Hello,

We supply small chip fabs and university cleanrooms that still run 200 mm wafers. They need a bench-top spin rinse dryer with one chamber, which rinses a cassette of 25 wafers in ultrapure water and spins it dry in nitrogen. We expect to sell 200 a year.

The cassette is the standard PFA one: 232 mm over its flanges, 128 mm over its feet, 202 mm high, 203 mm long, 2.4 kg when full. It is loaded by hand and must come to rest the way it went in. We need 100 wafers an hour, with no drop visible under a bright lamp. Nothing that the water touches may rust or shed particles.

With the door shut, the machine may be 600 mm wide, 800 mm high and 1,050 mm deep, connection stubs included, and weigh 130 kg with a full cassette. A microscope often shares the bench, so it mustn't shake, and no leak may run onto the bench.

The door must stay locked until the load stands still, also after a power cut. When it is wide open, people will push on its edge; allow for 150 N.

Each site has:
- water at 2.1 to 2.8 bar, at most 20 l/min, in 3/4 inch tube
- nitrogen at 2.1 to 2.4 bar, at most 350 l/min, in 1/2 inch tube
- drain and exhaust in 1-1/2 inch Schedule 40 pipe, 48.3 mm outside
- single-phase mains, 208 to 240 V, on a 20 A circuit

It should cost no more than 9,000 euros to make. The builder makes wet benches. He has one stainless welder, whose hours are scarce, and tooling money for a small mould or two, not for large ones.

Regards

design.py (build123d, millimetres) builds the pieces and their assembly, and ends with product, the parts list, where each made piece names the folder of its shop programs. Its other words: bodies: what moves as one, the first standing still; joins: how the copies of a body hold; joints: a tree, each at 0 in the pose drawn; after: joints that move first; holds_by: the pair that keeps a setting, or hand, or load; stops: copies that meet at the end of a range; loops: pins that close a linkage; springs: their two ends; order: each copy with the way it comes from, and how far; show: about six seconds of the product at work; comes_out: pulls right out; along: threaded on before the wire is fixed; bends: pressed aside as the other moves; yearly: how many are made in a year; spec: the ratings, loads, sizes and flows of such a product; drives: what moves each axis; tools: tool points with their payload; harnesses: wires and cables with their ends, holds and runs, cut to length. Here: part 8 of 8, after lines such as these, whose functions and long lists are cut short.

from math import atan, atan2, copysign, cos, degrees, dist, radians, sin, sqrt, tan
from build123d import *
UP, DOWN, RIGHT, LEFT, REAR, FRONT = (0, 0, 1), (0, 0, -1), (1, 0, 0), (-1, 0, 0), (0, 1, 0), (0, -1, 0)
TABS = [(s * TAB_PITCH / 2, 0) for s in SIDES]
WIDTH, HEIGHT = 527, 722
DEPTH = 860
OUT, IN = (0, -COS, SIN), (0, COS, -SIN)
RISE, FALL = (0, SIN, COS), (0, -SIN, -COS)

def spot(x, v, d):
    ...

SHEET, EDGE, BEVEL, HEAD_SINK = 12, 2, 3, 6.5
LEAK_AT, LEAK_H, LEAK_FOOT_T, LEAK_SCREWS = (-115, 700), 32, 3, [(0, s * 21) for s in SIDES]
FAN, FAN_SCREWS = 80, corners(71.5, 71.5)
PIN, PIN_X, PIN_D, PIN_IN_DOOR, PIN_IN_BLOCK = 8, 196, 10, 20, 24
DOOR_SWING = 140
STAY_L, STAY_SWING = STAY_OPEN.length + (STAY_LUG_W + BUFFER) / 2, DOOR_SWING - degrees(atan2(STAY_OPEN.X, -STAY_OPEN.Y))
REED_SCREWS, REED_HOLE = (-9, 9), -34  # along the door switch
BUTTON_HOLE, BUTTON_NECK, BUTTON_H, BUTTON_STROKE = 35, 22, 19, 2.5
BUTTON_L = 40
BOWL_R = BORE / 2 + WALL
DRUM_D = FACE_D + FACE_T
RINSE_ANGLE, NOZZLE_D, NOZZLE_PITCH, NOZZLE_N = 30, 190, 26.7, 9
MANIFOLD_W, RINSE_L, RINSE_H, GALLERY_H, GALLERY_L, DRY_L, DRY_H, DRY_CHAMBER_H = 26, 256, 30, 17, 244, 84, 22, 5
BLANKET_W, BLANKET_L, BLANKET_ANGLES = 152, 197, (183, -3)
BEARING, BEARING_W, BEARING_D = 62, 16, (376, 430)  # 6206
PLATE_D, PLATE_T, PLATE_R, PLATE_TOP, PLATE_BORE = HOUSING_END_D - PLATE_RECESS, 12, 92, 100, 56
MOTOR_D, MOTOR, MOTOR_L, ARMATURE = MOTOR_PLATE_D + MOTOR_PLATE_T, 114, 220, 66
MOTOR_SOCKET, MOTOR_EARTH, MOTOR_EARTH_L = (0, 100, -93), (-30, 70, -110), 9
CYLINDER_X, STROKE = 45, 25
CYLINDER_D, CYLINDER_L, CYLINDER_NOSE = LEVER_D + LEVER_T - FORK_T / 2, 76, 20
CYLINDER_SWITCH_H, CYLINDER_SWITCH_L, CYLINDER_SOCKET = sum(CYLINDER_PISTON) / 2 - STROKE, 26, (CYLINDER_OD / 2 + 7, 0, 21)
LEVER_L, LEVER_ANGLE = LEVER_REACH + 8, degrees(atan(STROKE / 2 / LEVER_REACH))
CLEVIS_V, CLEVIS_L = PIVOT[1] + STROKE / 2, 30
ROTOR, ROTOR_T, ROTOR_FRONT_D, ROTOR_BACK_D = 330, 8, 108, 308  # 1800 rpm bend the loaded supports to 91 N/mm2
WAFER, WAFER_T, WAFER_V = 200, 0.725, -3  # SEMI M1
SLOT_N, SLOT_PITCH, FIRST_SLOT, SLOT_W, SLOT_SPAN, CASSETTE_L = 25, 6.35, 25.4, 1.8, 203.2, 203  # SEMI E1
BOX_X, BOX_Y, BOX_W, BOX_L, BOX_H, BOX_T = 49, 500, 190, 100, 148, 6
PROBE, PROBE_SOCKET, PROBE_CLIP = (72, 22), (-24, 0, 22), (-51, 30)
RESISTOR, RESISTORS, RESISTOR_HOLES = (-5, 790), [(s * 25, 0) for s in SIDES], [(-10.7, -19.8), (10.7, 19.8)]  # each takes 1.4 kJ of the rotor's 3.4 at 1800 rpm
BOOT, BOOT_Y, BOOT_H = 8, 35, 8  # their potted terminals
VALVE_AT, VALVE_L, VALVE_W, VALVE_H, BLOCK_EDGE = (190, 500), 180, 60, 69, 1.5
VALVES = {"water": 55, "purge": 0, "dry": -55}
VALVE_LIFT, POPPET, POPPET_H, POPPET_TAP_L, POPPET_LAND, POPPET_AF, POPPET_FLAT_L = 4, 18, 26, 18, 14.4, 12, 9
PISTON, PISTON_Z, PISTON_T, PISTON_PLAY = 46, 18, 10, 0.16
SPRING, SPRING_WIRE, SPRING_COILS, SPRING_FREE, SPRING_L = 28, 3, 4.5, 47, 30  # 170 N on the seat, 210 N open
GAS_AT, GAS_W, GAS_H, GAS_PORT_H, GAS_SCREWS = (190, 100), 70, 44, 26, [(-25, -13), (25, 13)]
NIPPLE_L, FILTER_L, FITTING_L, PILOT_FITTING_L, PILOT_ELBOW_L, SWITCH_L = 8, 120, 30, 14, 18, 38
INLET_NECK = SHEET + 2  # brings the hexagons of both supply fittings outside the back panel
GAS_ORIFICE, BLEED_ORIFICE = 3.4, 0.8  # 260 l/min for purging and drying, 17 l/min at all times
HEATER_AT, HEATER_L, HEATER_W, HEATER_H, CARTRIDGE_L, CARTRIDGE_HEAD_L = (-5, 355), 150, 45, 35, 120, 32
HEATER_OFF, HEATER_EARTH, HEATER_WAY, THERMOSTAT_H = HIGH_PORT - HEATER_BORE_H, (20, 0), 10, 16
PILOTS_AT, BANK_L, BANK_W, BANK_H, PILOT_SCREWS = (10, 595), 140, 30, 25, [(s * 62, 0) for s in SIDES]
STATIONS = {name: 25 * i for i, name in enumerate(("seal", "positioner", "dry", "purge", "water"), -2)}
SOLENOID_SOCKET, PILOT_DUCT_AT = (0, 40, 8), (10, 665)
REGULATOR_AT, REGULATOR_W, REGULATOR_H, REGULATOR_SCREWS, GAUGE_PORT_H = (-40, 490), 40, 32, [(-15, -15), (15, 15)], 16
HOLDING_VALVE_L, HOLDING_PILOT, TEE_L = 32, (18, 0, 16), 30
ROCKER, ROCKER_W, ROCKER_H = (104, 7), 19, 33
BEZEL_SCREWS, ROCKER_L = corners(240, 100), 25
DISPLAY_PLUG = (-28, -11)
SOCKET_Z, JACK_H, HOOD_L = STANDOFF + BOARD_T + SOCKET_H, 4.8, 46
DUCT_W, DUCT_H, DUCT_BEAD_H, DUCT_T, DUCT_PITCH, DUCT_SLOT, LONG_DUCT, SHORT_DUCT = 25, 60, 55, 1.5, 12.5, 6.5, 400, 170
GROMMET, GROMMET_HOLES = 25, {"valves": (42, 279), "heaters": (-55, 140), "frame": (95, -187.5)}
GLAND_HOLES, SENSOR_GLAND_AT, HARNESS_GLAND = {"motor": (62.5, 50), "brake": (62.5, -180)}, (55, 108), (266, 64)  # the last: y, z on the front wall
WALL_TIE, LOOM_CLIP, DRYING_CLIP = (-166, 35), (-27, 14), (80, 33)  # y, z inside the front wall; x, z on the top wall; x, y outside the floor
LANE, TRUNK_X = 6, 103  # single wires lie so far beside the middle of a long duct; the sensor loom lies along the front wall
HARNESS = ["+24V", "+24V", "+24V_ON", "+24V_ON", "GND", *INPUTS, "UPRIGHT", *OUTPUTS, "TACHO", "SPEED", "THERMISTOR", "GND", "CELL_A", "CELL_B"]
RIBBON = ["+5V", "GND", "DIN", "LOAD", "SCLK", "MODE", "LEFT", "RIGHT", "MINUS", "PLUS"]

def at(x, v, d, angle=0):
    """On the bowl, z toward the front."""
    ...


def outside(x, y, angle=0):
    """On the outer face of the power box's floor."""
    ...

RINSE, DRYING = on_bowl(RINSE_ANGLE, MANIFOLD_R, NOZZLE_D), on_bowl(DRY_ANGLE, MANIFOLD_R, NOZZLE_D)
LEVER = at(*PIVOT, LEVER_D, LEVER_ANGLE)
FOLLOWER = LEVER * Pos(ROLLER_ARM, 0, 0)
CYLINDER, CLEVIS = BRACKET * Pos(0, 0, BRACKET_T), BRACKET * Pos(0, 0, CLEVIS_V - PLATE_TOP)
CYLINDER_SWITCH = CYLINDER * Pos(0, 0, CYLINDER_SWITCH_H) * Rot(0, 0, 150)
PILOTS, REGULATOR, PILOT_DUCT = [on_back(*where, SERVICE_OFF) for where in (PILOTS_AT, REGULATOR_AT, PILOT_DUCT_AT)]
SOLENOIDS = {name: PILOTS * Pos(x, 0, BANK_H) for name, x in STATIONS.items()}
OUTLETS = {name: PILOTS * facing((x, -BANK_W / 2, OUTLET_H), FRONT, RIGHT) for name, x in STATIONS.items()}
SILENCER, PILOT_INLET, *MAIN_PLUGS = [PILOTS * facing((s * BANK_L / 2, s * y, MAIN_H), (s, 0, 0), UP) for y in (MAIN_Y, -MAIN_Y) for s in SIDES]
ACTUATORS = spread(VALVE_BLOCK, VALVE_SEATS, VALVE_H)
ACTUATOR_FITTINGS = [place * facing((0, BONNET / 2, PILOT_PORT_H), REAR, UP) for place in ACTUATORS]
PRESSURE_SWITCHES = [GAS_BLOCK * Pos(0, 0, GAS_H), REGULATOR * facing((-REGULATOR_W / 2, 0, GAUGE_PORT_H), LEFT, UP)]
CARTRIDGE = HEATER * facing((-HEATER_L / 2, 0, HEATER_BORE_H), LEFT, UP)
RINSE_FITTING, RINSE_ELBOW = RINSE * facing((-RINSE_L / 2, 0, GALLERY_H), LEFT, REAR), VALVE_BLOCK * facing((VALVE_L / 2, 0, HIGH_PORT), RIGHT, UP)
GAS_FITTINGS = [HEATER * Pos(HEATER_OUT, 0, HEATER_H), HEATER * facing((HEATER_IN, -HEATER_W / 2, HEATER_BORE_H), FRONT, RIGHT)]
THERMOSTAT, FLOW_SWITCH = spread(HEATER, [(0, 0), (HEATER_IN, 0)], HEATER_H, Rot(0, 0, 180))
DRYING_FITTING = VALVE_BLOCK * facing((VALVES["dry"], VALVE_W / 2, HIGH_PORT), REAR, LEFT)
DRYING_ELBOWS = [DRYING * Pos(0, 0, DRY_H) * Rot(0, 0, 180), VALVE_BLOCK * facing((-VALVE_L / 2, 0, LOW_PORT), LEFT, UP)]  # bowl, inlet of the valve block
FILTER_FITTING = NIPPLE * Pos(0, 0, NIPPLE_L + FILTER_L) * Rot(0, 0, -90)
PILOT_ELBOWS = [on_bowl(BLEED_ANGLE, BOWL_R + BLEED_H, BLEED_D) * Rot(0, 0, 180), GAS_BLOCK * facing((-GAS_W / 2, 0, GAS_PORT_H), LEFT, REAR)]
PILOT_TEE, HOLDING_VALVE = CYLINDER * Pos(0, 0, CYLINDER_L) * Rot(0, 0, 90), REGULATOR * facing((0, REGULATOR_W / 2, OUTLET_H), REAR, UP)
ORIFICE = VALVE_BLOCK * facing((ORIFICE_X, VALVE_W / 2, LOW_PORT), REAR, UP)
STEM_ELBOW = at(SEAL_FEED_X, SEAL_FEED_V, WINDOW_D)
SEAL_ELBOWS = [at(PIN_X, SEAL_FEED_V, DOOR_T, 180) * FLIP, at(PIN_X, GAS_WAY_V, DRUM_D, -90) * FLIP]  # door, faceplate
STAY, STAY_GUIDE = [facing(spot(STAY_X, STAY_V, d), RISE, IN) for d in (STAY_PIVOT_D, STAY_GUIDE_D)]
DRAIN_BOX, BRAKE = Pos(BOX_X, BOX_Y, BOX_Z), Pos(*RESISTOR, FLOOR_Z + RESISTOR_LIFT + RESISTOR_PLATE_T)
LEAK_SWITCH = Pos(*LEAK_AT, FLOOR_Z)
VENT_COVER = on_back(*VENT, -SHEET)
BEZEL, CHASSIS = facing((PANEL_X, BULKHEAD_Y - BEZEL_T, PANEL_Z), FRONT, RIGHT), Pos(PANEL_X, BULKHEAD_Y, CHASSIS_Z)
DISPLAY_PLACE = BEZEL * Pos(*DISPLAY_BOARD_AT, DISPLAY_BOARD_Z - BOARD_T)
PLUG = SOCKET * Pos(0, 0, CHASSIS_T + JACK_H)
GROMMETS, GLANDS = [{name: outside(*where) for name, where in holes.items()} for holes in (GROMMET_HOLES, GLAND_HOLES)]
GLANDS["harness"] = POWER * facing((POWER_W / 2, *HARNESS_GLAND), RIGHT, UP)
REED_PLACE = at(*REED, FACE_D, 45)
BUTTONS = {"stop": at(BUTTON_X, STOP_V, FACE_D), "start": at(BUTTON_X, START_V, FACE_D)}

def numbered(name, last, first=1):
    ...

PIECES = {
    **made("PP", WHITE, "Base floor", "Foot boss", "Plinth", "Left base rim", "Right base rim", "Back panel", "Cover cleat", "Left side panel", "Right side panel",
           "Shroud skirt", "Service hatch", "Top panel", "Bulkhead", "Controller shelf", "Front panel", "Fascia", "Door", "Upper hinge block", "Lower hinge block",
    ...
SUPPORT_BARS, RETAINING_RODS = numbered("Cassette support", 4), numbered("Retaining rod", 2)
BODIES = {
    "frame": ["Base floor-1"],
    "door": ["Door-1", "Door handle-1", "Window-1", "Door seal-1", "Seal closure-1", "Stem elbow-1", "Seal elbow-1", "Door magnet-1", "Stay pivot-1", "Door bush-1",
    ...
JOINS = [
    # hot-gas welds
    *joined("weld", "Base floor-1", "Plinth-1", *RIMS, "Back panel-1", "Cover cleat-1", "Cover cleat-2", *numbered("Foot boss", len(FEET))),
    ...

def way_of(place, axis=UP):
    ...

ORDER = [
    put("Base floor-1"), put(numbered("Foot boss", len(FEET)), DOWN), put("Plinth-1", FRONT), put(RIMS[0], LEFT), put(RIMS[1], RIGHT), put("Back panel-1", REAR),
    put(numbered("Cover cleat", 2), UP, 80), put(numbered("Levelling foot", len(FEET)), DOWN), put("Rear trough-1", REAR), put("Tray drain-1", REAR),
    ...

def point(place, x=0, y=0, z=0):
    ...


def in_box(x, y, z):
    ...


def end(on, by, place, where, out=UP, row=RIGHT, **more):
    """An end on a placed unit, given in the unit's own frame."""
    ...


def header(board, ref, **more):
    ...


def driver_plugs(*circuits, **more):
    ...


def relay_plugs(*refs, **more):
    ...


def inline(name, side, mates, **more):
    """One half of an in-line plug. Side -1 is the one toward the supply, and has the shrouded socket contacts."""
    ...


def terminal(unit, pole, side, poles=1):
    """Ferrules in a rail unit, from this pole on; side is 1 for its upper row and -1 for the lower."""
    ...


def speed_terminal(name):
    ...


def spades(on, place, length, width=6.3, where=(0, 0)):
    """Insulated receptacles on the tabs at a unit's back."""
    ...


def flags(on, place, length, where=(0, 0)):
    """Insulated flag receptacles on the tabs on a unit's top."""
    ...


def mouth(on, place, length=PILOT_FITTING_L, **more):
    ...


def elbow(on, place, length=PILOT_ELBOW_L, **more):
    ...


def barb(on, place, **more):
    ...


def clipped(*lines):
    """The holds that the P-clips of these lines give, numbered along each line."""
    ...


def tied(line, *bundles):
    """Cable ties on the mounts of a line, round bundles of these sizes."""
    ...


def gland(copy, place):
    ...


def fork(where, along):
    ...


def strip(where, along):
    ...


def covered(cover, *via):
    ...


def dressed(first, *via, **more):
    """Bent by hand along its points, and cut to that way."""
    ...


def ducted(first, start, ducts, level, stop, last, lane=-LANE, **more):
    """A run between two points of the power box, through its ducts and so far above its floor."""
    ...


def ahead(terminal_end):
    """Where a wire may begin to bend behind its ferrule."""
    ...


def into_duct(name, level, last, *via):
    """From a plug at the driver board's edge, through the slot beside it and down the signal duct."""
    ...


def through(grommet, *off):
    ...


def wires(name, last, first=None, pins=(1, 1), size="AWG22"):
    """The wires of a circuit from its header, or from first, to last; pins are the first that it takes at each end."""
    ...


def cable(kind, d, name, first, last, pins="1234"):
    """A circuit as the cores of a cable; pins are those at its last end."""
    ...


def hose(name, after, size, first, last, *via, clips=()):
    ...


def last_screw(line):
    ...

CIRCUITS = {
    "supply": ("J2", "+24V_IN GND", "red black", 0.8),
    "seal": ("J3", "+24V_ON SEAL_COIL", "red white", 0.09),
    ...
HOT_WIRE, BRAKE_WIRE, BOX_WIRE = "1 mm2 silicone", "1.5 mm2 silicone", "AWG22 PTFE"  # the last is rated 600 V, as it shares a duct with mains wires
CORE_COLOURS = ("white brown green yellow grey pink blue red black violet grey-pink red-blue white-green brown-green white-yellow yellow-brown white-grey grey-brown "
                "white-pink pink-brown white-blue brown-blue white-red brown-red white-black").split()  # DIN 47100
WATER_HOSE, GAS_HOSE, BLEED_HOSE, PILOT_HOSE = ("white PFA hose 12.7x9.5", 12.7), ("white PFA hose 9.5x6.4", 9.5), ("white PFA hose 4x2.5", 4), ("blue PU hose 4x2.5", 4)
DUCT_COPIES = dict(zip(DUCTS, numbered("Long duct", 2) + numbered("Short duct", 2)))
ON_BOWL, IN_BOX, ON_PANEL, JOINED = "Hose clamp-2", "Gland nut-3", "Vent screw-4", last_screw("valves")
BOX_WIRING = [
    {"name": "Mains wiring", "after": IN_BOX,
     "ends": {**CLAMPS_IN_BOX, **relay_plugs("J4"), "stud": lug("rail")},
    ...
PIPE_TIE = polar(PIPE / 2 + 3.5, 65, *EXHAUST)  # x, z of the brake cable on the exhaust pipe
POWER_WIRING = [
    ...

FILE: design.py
    {"name": "Motor cable", "after": JOINED,
     "ends": {"controller": speed_terminal("motor"), "motor": end("Motor case-1", "M17 4", at(0, 0, MOTOR_D), MOTOR_SOCKET, REAR)},
     "holds": {"gland": gland("Cable gland-1", GLANDS["motor"])},
     "runs": [["controller", 57, "gland", 215, (-75, 674, 412), (-30, 706, 462), "motor"]],
     "cables": [cable("3x1.5 flex cable", 7.1, "motor", "controller", "motor", "124")]},
    {"name": "Brake cable", "after": JOINED,
     "ends": {"R2": terminal("contactor", 3, -1), "R4": terminal("contactor", 4, -1), "jacket": strip(in_box(*GLAND_HOLES["brake"], 14), RIGHT),
              "plug": inline("brake", -1, "Resistor leads.plug")},
     "holds": {"gland": gland("Cable gland-2", GLANDS["brake"]), "pipe": {"tie": "Exhaust pipe-1", "at": (PIPE_TIE[0], 695, PIPE_TIE[1]), "along": REAR}},
     "runs": [*(ducted(name, ahead(terminal("contactor", pole, -1)), "lower", level, in_box(*GLAND_HOLES["brake"], level + 9), "jacket")
                for name, pole, level in (("R2", 3, 18), ("R4", 4, 22.5))),
              ["jacket", 22, "gland", 275, (0, 655, 155), (70, 650, 174), "pipe", 41, "plug"]],
     "wires": [wires("brake", "jacket", "R2", size="1.5 mm2")[0], wires("brake", "jacket", "R4", (0, 1), "1.5 mm2")[1]],
     "cables": [cable("2x1.5 cable", 6.9, "brake", "jacket", "plug")]},
    {"name": "Resistor leads", "after": "Brake earth screw-1",
     "ends": {"plug": inline("brake", 1, "Brake cable.plug", after=JOINED),
              **{f"{name} {i}": end(f"Brake resistor-{i}", "lead", BRAKE * Pos(*where), (0, s * BOOT_Y, BOOT_H), (0, s, 0), UP)
                 for i, where in enumerate(RESISTORS, 1) for name, s in (("front", -1), ("rear", 1))}},
     "holds": {"fork": fork((52, 790, 152), (-0.3, 0, -1))},
     "runs": [covered("twisted", "plug", 75, (80, 790, 174), "fork"), ["fork", 80, (40, 750, 128), "front 2"], ["fork", 80, (40, 830, 128), "rear 2"],
              ["front 2", 70, (-5, 736, 122), "front 1"], ["rear 2", 70, (-5, 843, 122), "rear 1"]],
     "wires": [[net, a, b, f"{BRAKE_WIRE} white", CIRCUITS["brake"][3]] for net, pin, side in (("BRAKE+", 1, "front"), ("BRAKE-", 2, "rear"))
               for a, b in ((f"plug.{pin}", f"{side} 2.1"), (f"{side} 2.1", f"{side} 1.1"))]},
    {"name": "Blanket loom", "after": JOINED,
     "ends": {**relay_plugs("J2", "J3"), "plug": inline("blankets", -1, "Blanket leads.plug")},
     "holds": {"fork": fork(in_box(-52, 160, 36), (1, 0, -0.7)), "blankets 1": tied("blankets", 7.3)["blankets 1"]},
     "runs": [["J2", 42, "fork"], ["J3", 80, in_box(-56, 190, 58), "fork"],
              dressed("fork", through("heaters", 4, -3, 14), through("heaters", 4, -3, -14), in_box(-18, 126, -9), "blankets 1", cover="sleeve"),
              covered("sleeve", "blankets 1", 31, "plug")],
     "wires": [*wires("left blanket", "plug", size=HOT_WIRE), *wires("right blanket", "plug", pins=(1, 4), size=HOT_WIRE)]},
    {"name": "Blanket leads", "after": last_screw("right blanket"),
     "ends": {"plug": inline("blankets", 1, "Blanket loom.plug", after=JOINED),
              **{name: end(f"{unit} blanket heater-1", "lead", at(0, 0, NOZZLE_D, angle), (BOWL_R + 4.5, 0, -BLANKET_L / 2), DOWN, REAR, pitch=3)
                 for name, unit, angle in zip(("left", "right"), ("Thermostat", "Plain"), BLANKET_ANGLES)}},
     "holds": {"blankets 2": {**tied("blankets", 7.3, 7.3)["blankets 2"], "after": JOINED}, "fork": fork(spot(-60, 62, PLATE_D - 7), FALL),
               **clipped("both blankets", "right blanket", "left flange", "right flange", "left lug", "right lug")},
     "runs": [covered("sleeve", "plug", 31, "blankets 2", 225, (-90, 555, 455), "both blankets 1", 22, "fork"),
              covered("sleeve", "fork", 130, "left flange 1", 150, spot(-165, -70, 380), "left lug 1", 90, "left"),
              covered("sleeve", "fork", 120, spot(-35, 52, 436), "right blanket 1", 150, "right flange 1", 150, spot(165, -70, 380), "right lug 1", 90, "right")],
     "wires": [*wires("left blanket", "left", "plug", size=HOT_WIRE), *wires("right blanket", "right", "plug", (4, 1), HOT_WIRE)]},
    {"name": "Gas heater loom", "after": last_screw("cartridge"),  # sleeves and the flags' boots are of silicone, and the cartridge's plug bears 150 C
     "ends": {**relay_plugs("J5", "J6", after=JOINED, fitted_in_place=True),
              "cartridge": end("Cartridge heater-1", "M12 power 3", CARTRIDGE, (0, 0, CARTRIDGE_HEAD_L), after="Cartridge heater-1"),
              **{f"thermostat {i}": flags("Gas thermostat-1", THERMOSTAT, THERMOSTAT_H, tab) for i, tab in enumerate(TABS, 1)},
              **{f"flow {i}": flags("Flow switch-1", FLOW_SWITCH, SWITCH_L, tab) for i, tab in enumerate(TABS, 1)}},
     "holds": {"fork": fork(in_box(-54, 220, 70), DOWN), "duct": {"tie": DUCT_COPIES["mains"], "at": in_box(-82, 150 + DUCT_PITCH / 2, 42), "along": RIGHT, "after": JOINED},
               **clipped("cartridge"), "branch": fork((-30, 823, 425), RIGHT), "switches": fork((12, 760, 412), (0, -1, -0.7))},
     "runs": [["J5", 45, "fork"], ["J6", 56, "fork"], covered("sleeve", "fork", 90, "duct"),
              dressed("duct", in_box(-82, 156, 30), through("heaters", -3, 4, 14), through("heaters", -3, 4, -16), (-100, 825, 425), "cartridge 1", cover="sleeve"),
              covered("sleeve", "cartridge 1", 30, "branch"),
              covered("sleeve", "branch", 112, "cartridge 2", 145, (145, 818, 400), (166, 806, 375), "cartridge"), covered("sleeve", "branch", 85, "switches"),
              ["switches", 65, "thermostat 1"], ["switches", 80, "flow 2"], ["thermostat 2", 65, (17, 744, 382), "flow 1"]],
     "wires": [*wires("cartridge", "cartridge", size=HOT_WIRE),
               *([net, a, b, f"{HOT_WIRE} {colour}", CIRCUITS["cartridge"][3]] for net, a, b, colour in (
                   ("L_HEATER", "J6.1", "thermostat 1.1", "black"), ("L_COOL", "thermostat 2.1", "flow 1.1", "black"), ("L_HEATER_OK", "flow 2.1", "J6.2", "grey")))]},
]

VALVE_CIRCUITS, BUTTON_PINS = (*STATIONS, "seal pressure", "fan", "gas pressure"), {"stop": 1, "start": 3, "door": 5}
# The ribbon turns back over the display's plug, is creased there so that its first core comes to the logic board's pin 1, and arches over to that board
RIBBON_BENDS = [(-18, 0, -11), (-18, 0, -20), (0, 0, -20), (0, 28, -20), (0, 28, -49), (0, -11, -49)]


def pilot_branch(name, i):
    """Along the duct of the service plate, and out of the slot over its valve."""
    across_duct, level = 3.5 * (i - 2), BANK_H + SOLENOID_SOCKET[2]
    return dressed("pilots", *(point(PILOT_DUCT, x, across_duct, level) for x in (15 - SHORT_DUCT / 2, STATIONS[name])), name, **{"in": "Short duct-3"})


SIGNAL_WIRING = [
    {"name": "Valve loom", "after": ON_PANEL,
     "ends": {**driver_plugs(*VALVE_CIRCUITS, after=JOINED), "fan": inline("fan", -1, "Fan lead.plug"),
              **{name: end(f"Pilot valve-{i}", "JST XH 2", place, SOLENOID_SOCKET, REAR, keyed="wire colour and length of branch")
                  for i, (name, place) in enumerate(SOLENOIDS.items(), 1)},
              **{name: flags(f"Pressure switch-{i}", place, SWITCH_L) for i, (name, place) in enumerate(zip(("gas pressure", "seal pressure"), PRESSURE_SWITCHES), 1)}},
     "holds": {"board": fork(in_box(*GROMMET_HOLES["valves"], 14), RIGHT), **clipped("valves"), "top": fork((-139, 783, 651), (0.3, 1, 0.2)),
               "pilots": fork(point(PILOT_DUCT, -SHORT_DUCT / 2 - 3, 0, BANK_H + SOLENOID_SOCKET[2]), RIGHT), **tied("panel", 5.2, 4.3, 4.3, 3.7), **tied("vent", 3.7, 3.7, 3.7),
               "regulator": fork((-115, 839, 545), DOWN), "cover": fork((-115, 840, 315), DOWN)},
     "runs": [*([CIRCUITS[name][0], 55 if name in STATIONS else 60, "board"] for name in VALVE_CIRCUITS),
              covered("braid", "board", 125, (-120, 691, 640), "valves 1", 24, "top"),
              covered("braid", "top", 70, "pilots"), *(pilot_branch(name, i) for i, name in enumerate(STATIONS)),
              covered("braid", "top", 125, (-120, 830, 630), "panel 1", 26, "regulator"), ["regulator", 65, "seal pressure"],
              covered("braid", "regulator", 95, "panel 2", 121, "panel 3", 16, "cover"), ["cover", 41, "fan"],
              covered("braid", "cover", 105, "panel 4", 80, "vent 1", 91, "vent 2", 91, "vent 3", 150, (170, 780, 150), "gas pressure")],
     "wires": [wire for name in VALVE_CIRCUITS for wire in wires(name, name)]},
    {"name": "Fan lead", "after": ON_PANEL,
     "ends": {"plug": inline("fan", 1, "Valve loom.fan"), "fan": end("Fan-1", "lead", VENT_COVER, (-FAN / 2, 25, 20), LEFT, REAR, pitch=2.5)},
     "runs": [covered("twisted", "plug", 130, (-82, 838, 228), (-66, 840, 268), "fan")],
     "wires": wires("fan", "fan", "plug", size="AWG24")},
    {"name": "Sensor loom", "after": JOINED,  # where a jacket ends in the duct, a solder sleeve joins its screen to the GND core; the far end of each screen is cut back
     "ends": {**driver_plugs(*BUTTON_PINS, "leak", "tachometer", "probe"), "plug": inline("buttons", -1, "Button loom.plug"),
              "tachometer jacket": strip(in_box(TRUNK_X, 170, 35), DOWN), "probe jacket": strip(in_box(TRUNK_X, 160, 30), DOWN),
              "leak": end("Leak switch-1", "lead", LEAK_SWITCH, (0, 0, LEAK_H), pitch=2.5), "tachometer": header("Tachometer", "J1"),
              "probe": end("Resistivity probe-1", "M8 4", DRAIN_BOX * Pos(*PROBE, BOX_H + SHEET), PROBE_SOCKET, LEFT, UP)},
     "holds": {"duct": fork(in_box(TRUNK_X, 110, WALL_TIE[1]), DOWN), **tied("frame", 9.5), "out": fork(in_box(96, -191, -16), RIGHT),
               **tied("buttons", 5.2), **tied("leak", 3.7), **tied("tachometer", 4), **tied("probe", 4.4)},
     "runs": [into_duct("door", 46, "duct"), into_duct("stop", 42.5, "duct"), into_duct("start", 39, "duct"), into_duct("tachometer", 35, "tachometer jacket"),
              into_duct("probe", 30, "probe jacket"), into_duct("leak", 26, "duct", in_box(76, 156.5, 26), in_box(84, 162.5, 26)),
              *(dressed(f"{name} jacket", "duct", **{"in": DUCT_COPIES["signal"]}) for name in ("tachometer", "probe")),
              dressed("duct", "frame 1", **{"in": DUCT_COPIES["signal"]}), covered("braid", "frame 1", 71, "out"),
              covered("braid", "out", 52, (-116, 648, 136), "buttons 1", 29, "plug"), covered("braid", "out", 75, (-116, 650, 140), "leak 1", 65, "leak"),
              ["out", 165, (-70, 610, 145), "tachometer 1", 80, "tachometer"], ["out", 210, (-95, 600, 155), (-70, 540, 182), "probe 1", 65, "probe"]],
     "wires": [*(wire for name, pin in BUTTON_PINS.items() for wire in wires(name, "plug", pins=(1, pin))), *wires("leak", "leak"),
               *(wire for name in ("tachometer", "probe") for wire in wires(name, f"{name} jacket", size="0.14 mm2"))],
     "cables": [cable("3x0.14 screened cable", 4, "tachometer", "tachometer jacket", "tachometer"), cable("4x0.14 screened cable", 4.4, "probe", "probe jacket", "probe")]},
    {"name": "Button loom", "after": last_screw("door"),
     "ends": {"plug": inline("buttons", 1, "Sensor loom.plug", after=JOINED), "door": inline("door", -1, "Door switch lead.plug"),
              **{name: spades(f"{name.title()} switch-1", place, BUTTON_L, 2.8) for name, place in BUTTONS.items()}},
     "holds": {**clipped("front"), **{name: clipped("door")[name] for name in ("door 1", "door 2")}, "fork": fork((-178, 142, 80), (0, -1, 1.5))},
     "runs": [covered("braid", "plug", 158, (-165, 520, 75), "front 1", 141, "front 2", 141, "front 3", 49, "fork"), ["fork", 60, "start"], ["fork", 100, "stop"],
              covered("braid", "fork", 135, spot(-204, -255, 66), "door 1", 146, "door 2", 90, "door")],
     "wires": [wire for name, pin in BUTTON_PINS.items() for wire in wires(name, name, "plug", (pin, 1))]},
    {"name": "Door switch lead", "after": last_screw("door"),
     "ends": {"plug": inline("door", 1, "Button loom.door", fitted_in_place=True), "switch": end("Door switch-1", "lead", REED_PLACE, (-16, 0, 3), LEFT, REAR, pitch=2.5)},
     "holds": {"door 3": clipped("door")["door 3"]},
     "runs": [covered("sleeve", "plug", 40, "door 3"),
              dressed("door 3", spot(-204, 90, DRUM_D + 3), *(point(REED_PLACE, REED_HOLE, 0, z) for z in (-18, 5.5)), "switch", cover="sleeve")],
     "wires": wires("door", "switch", "plug")},
    {"name": "Positioner cable", "after": JOINED,
     "ends": {**driver_plugs("upright", fitted_in_place=True), "switch": end("Cylinder switch-1", "M8 3", CYLINDER_SWITCH, CYLINDER_SOCKET)},
     "holds": {"gland": gland("Sensor gland-1", outside(*SENSOR_GLAND_AT))},
     "runs": [["J17", 93, "gland", 240, (-20, 600, 520), "switch"]],
     "cables": [cable("2x0.25 cable", 4.2, "upright", "J17", "switch", "13")]},
    {"name": "Control cable", "after": JOINED,  # its loop lets the controller slide out and be unplugged in front; the hood clamps its screen
     "ends": {"driver": header("Driver", "J1", fitted_in_place=True),
              "controller": end("Harness socket-1", "D-sub 25", PLUG, (0, 0, HOOD_L), drawn="Harness plug-1")},
     "holds": {"gland": gland("Cable gland-3", GLANDS["harness"])},
     "runs": [["driver", 175, in_box(50, 235, 76), "gland", 570, (-150, 535, 606), (40, 535, 595), (85, 485, 595), (40, 435, 610), "controller"]],
     "cables": [{"kind": "25x0.14 screened cable", "d": 8, "from": "driver", "to": "controller",
                 "cores": [[net, str(i + 1), str(i // 2 + 1 + 13 * (i % 2)), CORE_COLOURS[i], 0.4 if "24V" in net else 0.1] for i, net in enumerate(HARNESS)]}]},
    {"name": "Display ribbon", "after": "Chassis screw-4",
     "ends": {"logic": header("Logic", "J2", exit=FRONT), "display": header("Display", "J1", exit=LEFT)},
     "runs": [dressed("display", *(point(DISPLAY_PLACE * Pos(*DISPLAY_PLUG), *bend) for bend in RIBBON_BENDS), "logic")],
     "cables": [{"kind": "ribbon 10-way", "from": "logic", "to": "display", "cores": [[net, str(i), str(i), "grey", 0.2 if i < 3 else 0.01] for i, net in enumerate(RIBBON, 1)]}]},
    {"name": "Rocker lead", "after": "Chassis screw-4",
     "ends": {"J3": header("Logic", "J3"), "rocker": spades("Power switch-1", BEZEL * Pos(*ROCKER), ROCKER_L, 4.8)},
     "runs": [["J3", 90, "rocker"]],
     "wires": wires("rocker", "rocker")},
]

PILOT_OUTLETS = {name: mouth(f"Bonnet fitting-{i}", OUTLETS[name]) for i, name in enumerate(("positioner", *VALVES), 4)}
PILOT_WAYS = {"water": (130, (90, 795, 535)), "purge": (165, (70, 790, 508)), "dry": (230, (30, 806, 482), (72, 774, 458))}
TUBES = [
    hose("Rinse", ON_PANEL, WATER_HOSE, elbow("Rinse elbow-1", RINSE_ELBOW, FITTING_L), mouth("Rinse fitting-1", RINSE_FITTING, FITTING_L), 435),
    hose("Filter", ON_PANEL, GAS_HOSE, elbow("Filter fitting-1", FILTER_FITTING, FITTING_L), elbow("Drying elbow-2", DRYING_ELBOWS[1], FITTING_L), 250, (190, 703, 330)),
    hose("Heater", ON_PANEL, GAS_HOSE, mouth("Drying fitting-1", DRYING_FITTING, FITTING_L), mouth("Gas fitting-2", GAS_FITTINGS[1], FITTING_L), 118),
    hose("Drying", JOINED, GAS_HOSE, mouth("Gas fitting-1", GAS_FITTINGS[0], FITTING_L), elbow("Drying elbow-1", DRYING_ELBOWS[0], FITTING_L),
         129, "drying 1", 394, (-160, 470, 440), clips=["drying"]),  # the clip holds it off the drive guard, which floats with the bowl
    hose("Bleed", ON_PANEL, BLEED_HOSE, mouth("Bleed orifice-1", ORIFICE), elbow("Pilot elbow-1", PILOT_ELBOWS[0]), 435, (112, 785, 476), (108, 620, 520)),
    hose("Pilot feed", last_screw("feed"), PILOT_HOSE, elbow("Pilot elbow-2", PILOT_ELBOWS[1]), mouth("Pilot fitting-1", PILOT_INLET),
         88, "feed 1", 150, "feed 2", 150, "feed 3", 145, (135, 820, 584), clips=["feed"]),
    *(hose(f"{name.title()} pilot", ON_PANEL, PILOT_HOSE, PILOT_OUTLETS[name], mouth(f"Bonnet fitting-{i}", place), *PILOT_WAYS[name])
      for i, (name, place) in enumerate(zip(VALVES, ACTUATOR_FITTINGS), 1)),
    hose("Positioner", ON_PANEL, PILOT_HOSE, PILOT_OUTLETS["positioner"], elbow("Pilot tee-1", PILOT_TEE), 295, (-6, 780, 516)),
    hose("Unlocking", ON_PANEL, PILOT_HOSE, mouth("Pilot tee-1", PILOT_TEE, TEE_L), end("Holding valve-1", "fitting", HOLDING_VALVE, HOLDING_PILOT, RIGHT, UP),
         290, (33, 615, 552)),
    hose("Seal pilot", "Regulator screw-2", PILOT_HOSE, mouth("Seal orifice-1", OUTLETS["seal"]), mouth("Holding valve-1", HOLDING_VALVE, HOLDING_VALVE_L), 24),
    hose("Seal", ON_BOWL, PILOT_HOSE, end("Seal regulator-1", "fitting", REGULATOR, (REGULATOR_W / 2 + 10, 0, GAUGE_PORT_H), RIGHT, UP, after=ON_PANEL),
         barb("Seal elbow-2", SEAL_ELBOWS[1]), 440, (35, 786, 490), (120, 650, 390), "cradle 1", 250, (172, 560, 95), "seal 1", 110, "seal 2", 110, "seal 3", 110, "seal 4",
         180, (180, 75, 80), "hinge 1", 150, "hinge 2", 150, "hinge 3", 88, clips=["cradle", "seal", "hinge"]),
    hose("Door", "Stem elbow-1", PILOT_HOSE, barb("Seal elbow-1", SEAL_ELBOWS[0], after="Window screw-8"), barb("Stem elbow-1", STEM_ELBOW), 56),
]
HARNESSES = BOX_WIRING + POWER_WIRING + SIGNAL_WIRING + TUBES

product = {
    "name": "wafer spin rinse dryer",
    "yearly": 200,
    "pieces": PIECES,
    "bodies": BODIES,
    "joins": JOINS,

    "joints": [
        {"name": "rotor", "type": "hinge", "on": "frame", "moves": "rotor", "at": spot(0, 0, BEARING_D[0]), "axis": OUT},
        {"name": "door", "type": "hinge", "on": "frame", "moves": "door", "at": spot(PIN_X, 0, PIN_D), "axis": RISE, "range": [0, DOOR_SWING], "holds_by": "hand"},
        {"name": "stay", "type": "hinge", "on": "door", "moves": "stay", "at": tuple(STAY.position), "axis": FALL, "range": [0, STAY_SWING]},
        {"name": "cassette", "type": "slide", "on": "rotor", "moves": "cassette", "at": spot(0, 0, NOZZLE_D), "axis": OUT, "range": [0, 330], "after": {"door": 110},
         "comes_out": True, "holds_by": "hand"},
        {"name": "positioner", "type": "slide", "on": "frame", "moves": "positioner rod", "at": tuple(CYLINDER.position), "axis": FALL, "range": [0, STROKE]},
        {"name": "stop lever", "type": "hinge", "on": "frame", "moves": "stop lever", "at": tuple(LEVER.position), "axis": IN, "range": [0, 2 * LEVER_ANGLE]},
        {"name": "follower", "type": "hinge", "on": "stop lever", "moves": "follower", "at": tuple(FOLLOWER.position), "axis": OUT},
        *({"name": f"{name} valve", "type": "slide", "on": "frame", "moves": f"{name} poppet", "at": tuple(place.position), "axis": FRONT, "range": [0, VALVE_LIFT]}
          for name, place in zip(VALVES, ACTUATORS)),
        *({"name": f"{name} button", "type": "slide", "on": "frame", "moves": f"{name} button", "at": tuple(place.position), "axis": IN, "range": [0, BUTTON_STROKE]}
          for name, place in BUTTONS.items()),
        {"name": "power", "type": "hinge", "on": "frame", "moves": "rocker", "at": tuple((BEZEL * Pos(*ROCKER)).position), "axis": LEFT, "range": [0, 20]},
    ],
    "loops": [{"between": ["stop lever", "positioner rod"], "type": "slot", "at": spot(CYLINDER_X, CLEVIS_V, CYLINDER_D), "axis": OUT, "along": way_of(LEVER, RIGHT)},
              {"between": ["stay", "frame"], "type": "slot", "at": tuple(STAY_GUIDE.position), "axis": RISE, "along": IN}],
    "stops": [
        {"joint": "door", "at": 0, "between": ["Door-1", "Door bumper-1"]},
        {"joint": "door", "at": DOOR_SWING, "between": ["Stay buffer-1", "Stay lug-1"]},
        {"joint": "cassette", "at": 0, "between": ["Cassette-1", "Rotor plate-1"]},
        *({"joint": f"{name} valve", "at": 0, "between": [f"Valve poppet-{i}", "Valve block-1"]} for i, name in enumerate(VALVES, 1)),
        *({"joint": f"{name} valve", "at": VALVE_LIFT, "between": [f"Valve piston-{i}", f"Valve cap-{i}"]} for i, name in enumerate(VALVES, 1)),
    ],
    "bends": [[f"Valve diaphragm-{i}", f"Valve poppet-{i}"] for i, _ in enumerate(VALVES, 1)],
    "springs": [{"copy": f"Valve spring-{i}", "from": [f"{name} poppet", tuple((place * Pos(0, 0, PISTON_Z + PISTON_T)).position)],
                 "to": ["frame", tuple((place * Pos(0, 0, PISTON_Z + PISTON_T + SPRING_L)).position)]} for i, (name, place) in enumerate(zip(VALVES, ACTUATORS), 1)],
    "drives": [
        {"joint": "rotor", "by": ["Motor case-1", "Motor shaft-1"], "rated": 1.98, "peak": 4, "speed": 10800, "brake": False},
        {"joint": "positioner", "by": ["Cylinder case-1", "Cylinder rod-1"], "rated": 205, "peak": 240, "speed": 50, "brake": False},  # 2.1 to 2.4 bar, less the spring
        *({"joint": f"{name} valve", "by": [f"Valve bonnet-{i}", f"Valve piston-{i}"], "rated": 115, "peak": 200, "speed": 20, "brake": False} for i, name in enumerate(VALVES, 1)),
    ],
    "tools": [{"on": "Rotor plate-1", "at": spot(0, 0, ROTOR_BACK_D), "payload_kg": 2.5}],
    "harnesses": HARNESSES,
    "order": ORDER,
    "show": [
        {"move": {"door": DOOR_SWING}, "seconds": 0.9},
        {"move": {"cassette": 330}, "seconds": 0.7},
        {"move": {"cassette": 0}, "seconds": 0.7},
        {"move": {"door": 0}, "seconds": 0.9},
        {"move": {"start button": BUTTON_STROKE}, "seconds": 0.2},
        {"move": {"start button": 0, "water valve": VALVE_LIFT}, "seconds": 0.2},
        {"move": {"rotor": 540}, "seconds": 1.2, "steady": True},
        {"move": {"rotor": 610, "water valve": 0}, "seconds": 0.15, "steady": True},
        {"move": {"rotor": 720, "purge valve": VALVE_LIFT}, "seconds": 0.2, "steady": True},
        {"move": {"rotor": 960, "purge valve": 0, "dry valve": VALVE_LIFT}, "seconds": 0.3, "steady": True},
        {"move": {"rotor": 2160}, "seconds": 1.3, "steady": True},
        {"move": {"dry valve": 0, "positioner": STROKE}, "seconds": 0.4},
    ],
    "spec": {
        "size": [WIDTH, None, HEIGHT],
        "grams": 105000,
        "wafer": WAFER, "rpm": 1800, "volts": 230, "watts": 1600, "bar": 2.8, "range_c": [15, 95],  # from the rinse water to the drying gas
        "meets": ["DI water", "nitrogen"],
        "wetted": ["Bowl ring-1", "Faceplate-1", "Bowl wall-1", "Drain trough-1", "Bowl back-1", "Drain tube-1", "Window-1", "Door seal-1", "Drive flange-1", "Bowl seal-1",
                   "Drive plate-1", "Shaft spacer-1", "Shaft cap-1", "Seam ring-1", "Rotor plate-1", "Rotor ring-1", *SUPPORT_BARS, *numbered("Rod sleeve", 2),
                   "Seal retainer-1", "Bleed port-1", *RETAINING_RODS, *numbered("Rod lock washer", 4), *numbered("Rotor lock washer", 4), "Rinse gasket-1", "Drying gasket-1",
                   *numbered("Valve diaphragm", 3), *numbered("Valve poppet", 3), "Check valve-1", "Drying manifold-1", *numbered("Nozzle washer", NOZZLE_N),
                   "Valve block-1", "Rinse manifold-1", *numbered("Spray nozzle", NOZZLE_N), *numbered("Nozzle swirler", NOZZLE_N)],
        # The cartridge's figure is that of its sheath in the flowing gas; its head is as warm as the manifold
        "hot": {"Cartridge heater-1": 280, "Thermostat blanket heater-1": 70, "Plain blanket heater-1": 70, "Heater manifold-1": 100},
        "loads": [{"joint": "door", "newtons": 150}],
        "mates": [["Wafer-1", "wafer 200"], ["Cassette-1", "wafer slots 200", spot(0, WAFER_V, ROTOR_BACK_D - FIRST_SLOT - SLOT_N // 2 * SLOT_PITCH), OUT],
                  ["Water inlet-1", "flare fitting 3/4 in"], ["Nitrogen inlet-1", "flare fitting 1/2 in"],
                  ["Outlet pipe-1", "pipe 1-1/2 in Schedule 40"], ["Exhaust pipe-1", "pipe 1-1/2 in Schedule 40"]],
        "flows": [
            {"of": "water", "bar": 2.8, "in": (VALVE_AT[0], DEPTH + INLET_NECK + 30, VALVE_AT[1] + VALVES["water"]), "out": tuple((RINSE * Pos(0, 0, GALLERY_H)).position),
             "open": {"water valve": VALVE_LIFT}, "shut": {"water valve": 0}, "bore": 9},
            {"of": "nitrogen", "bar": 2.4, "in": (GAS_AT[0], DEPTH + INLET_NECK + 22, GAS_AT[1]), "out": tuple((DRYING * Pos(0, 0, 7)).position),
             "open": {"dry valve": VALVE_LIFT}, "shut": {"dry valve": 0}, "bore": GAS_ORIFICE},
        ],
    },
}
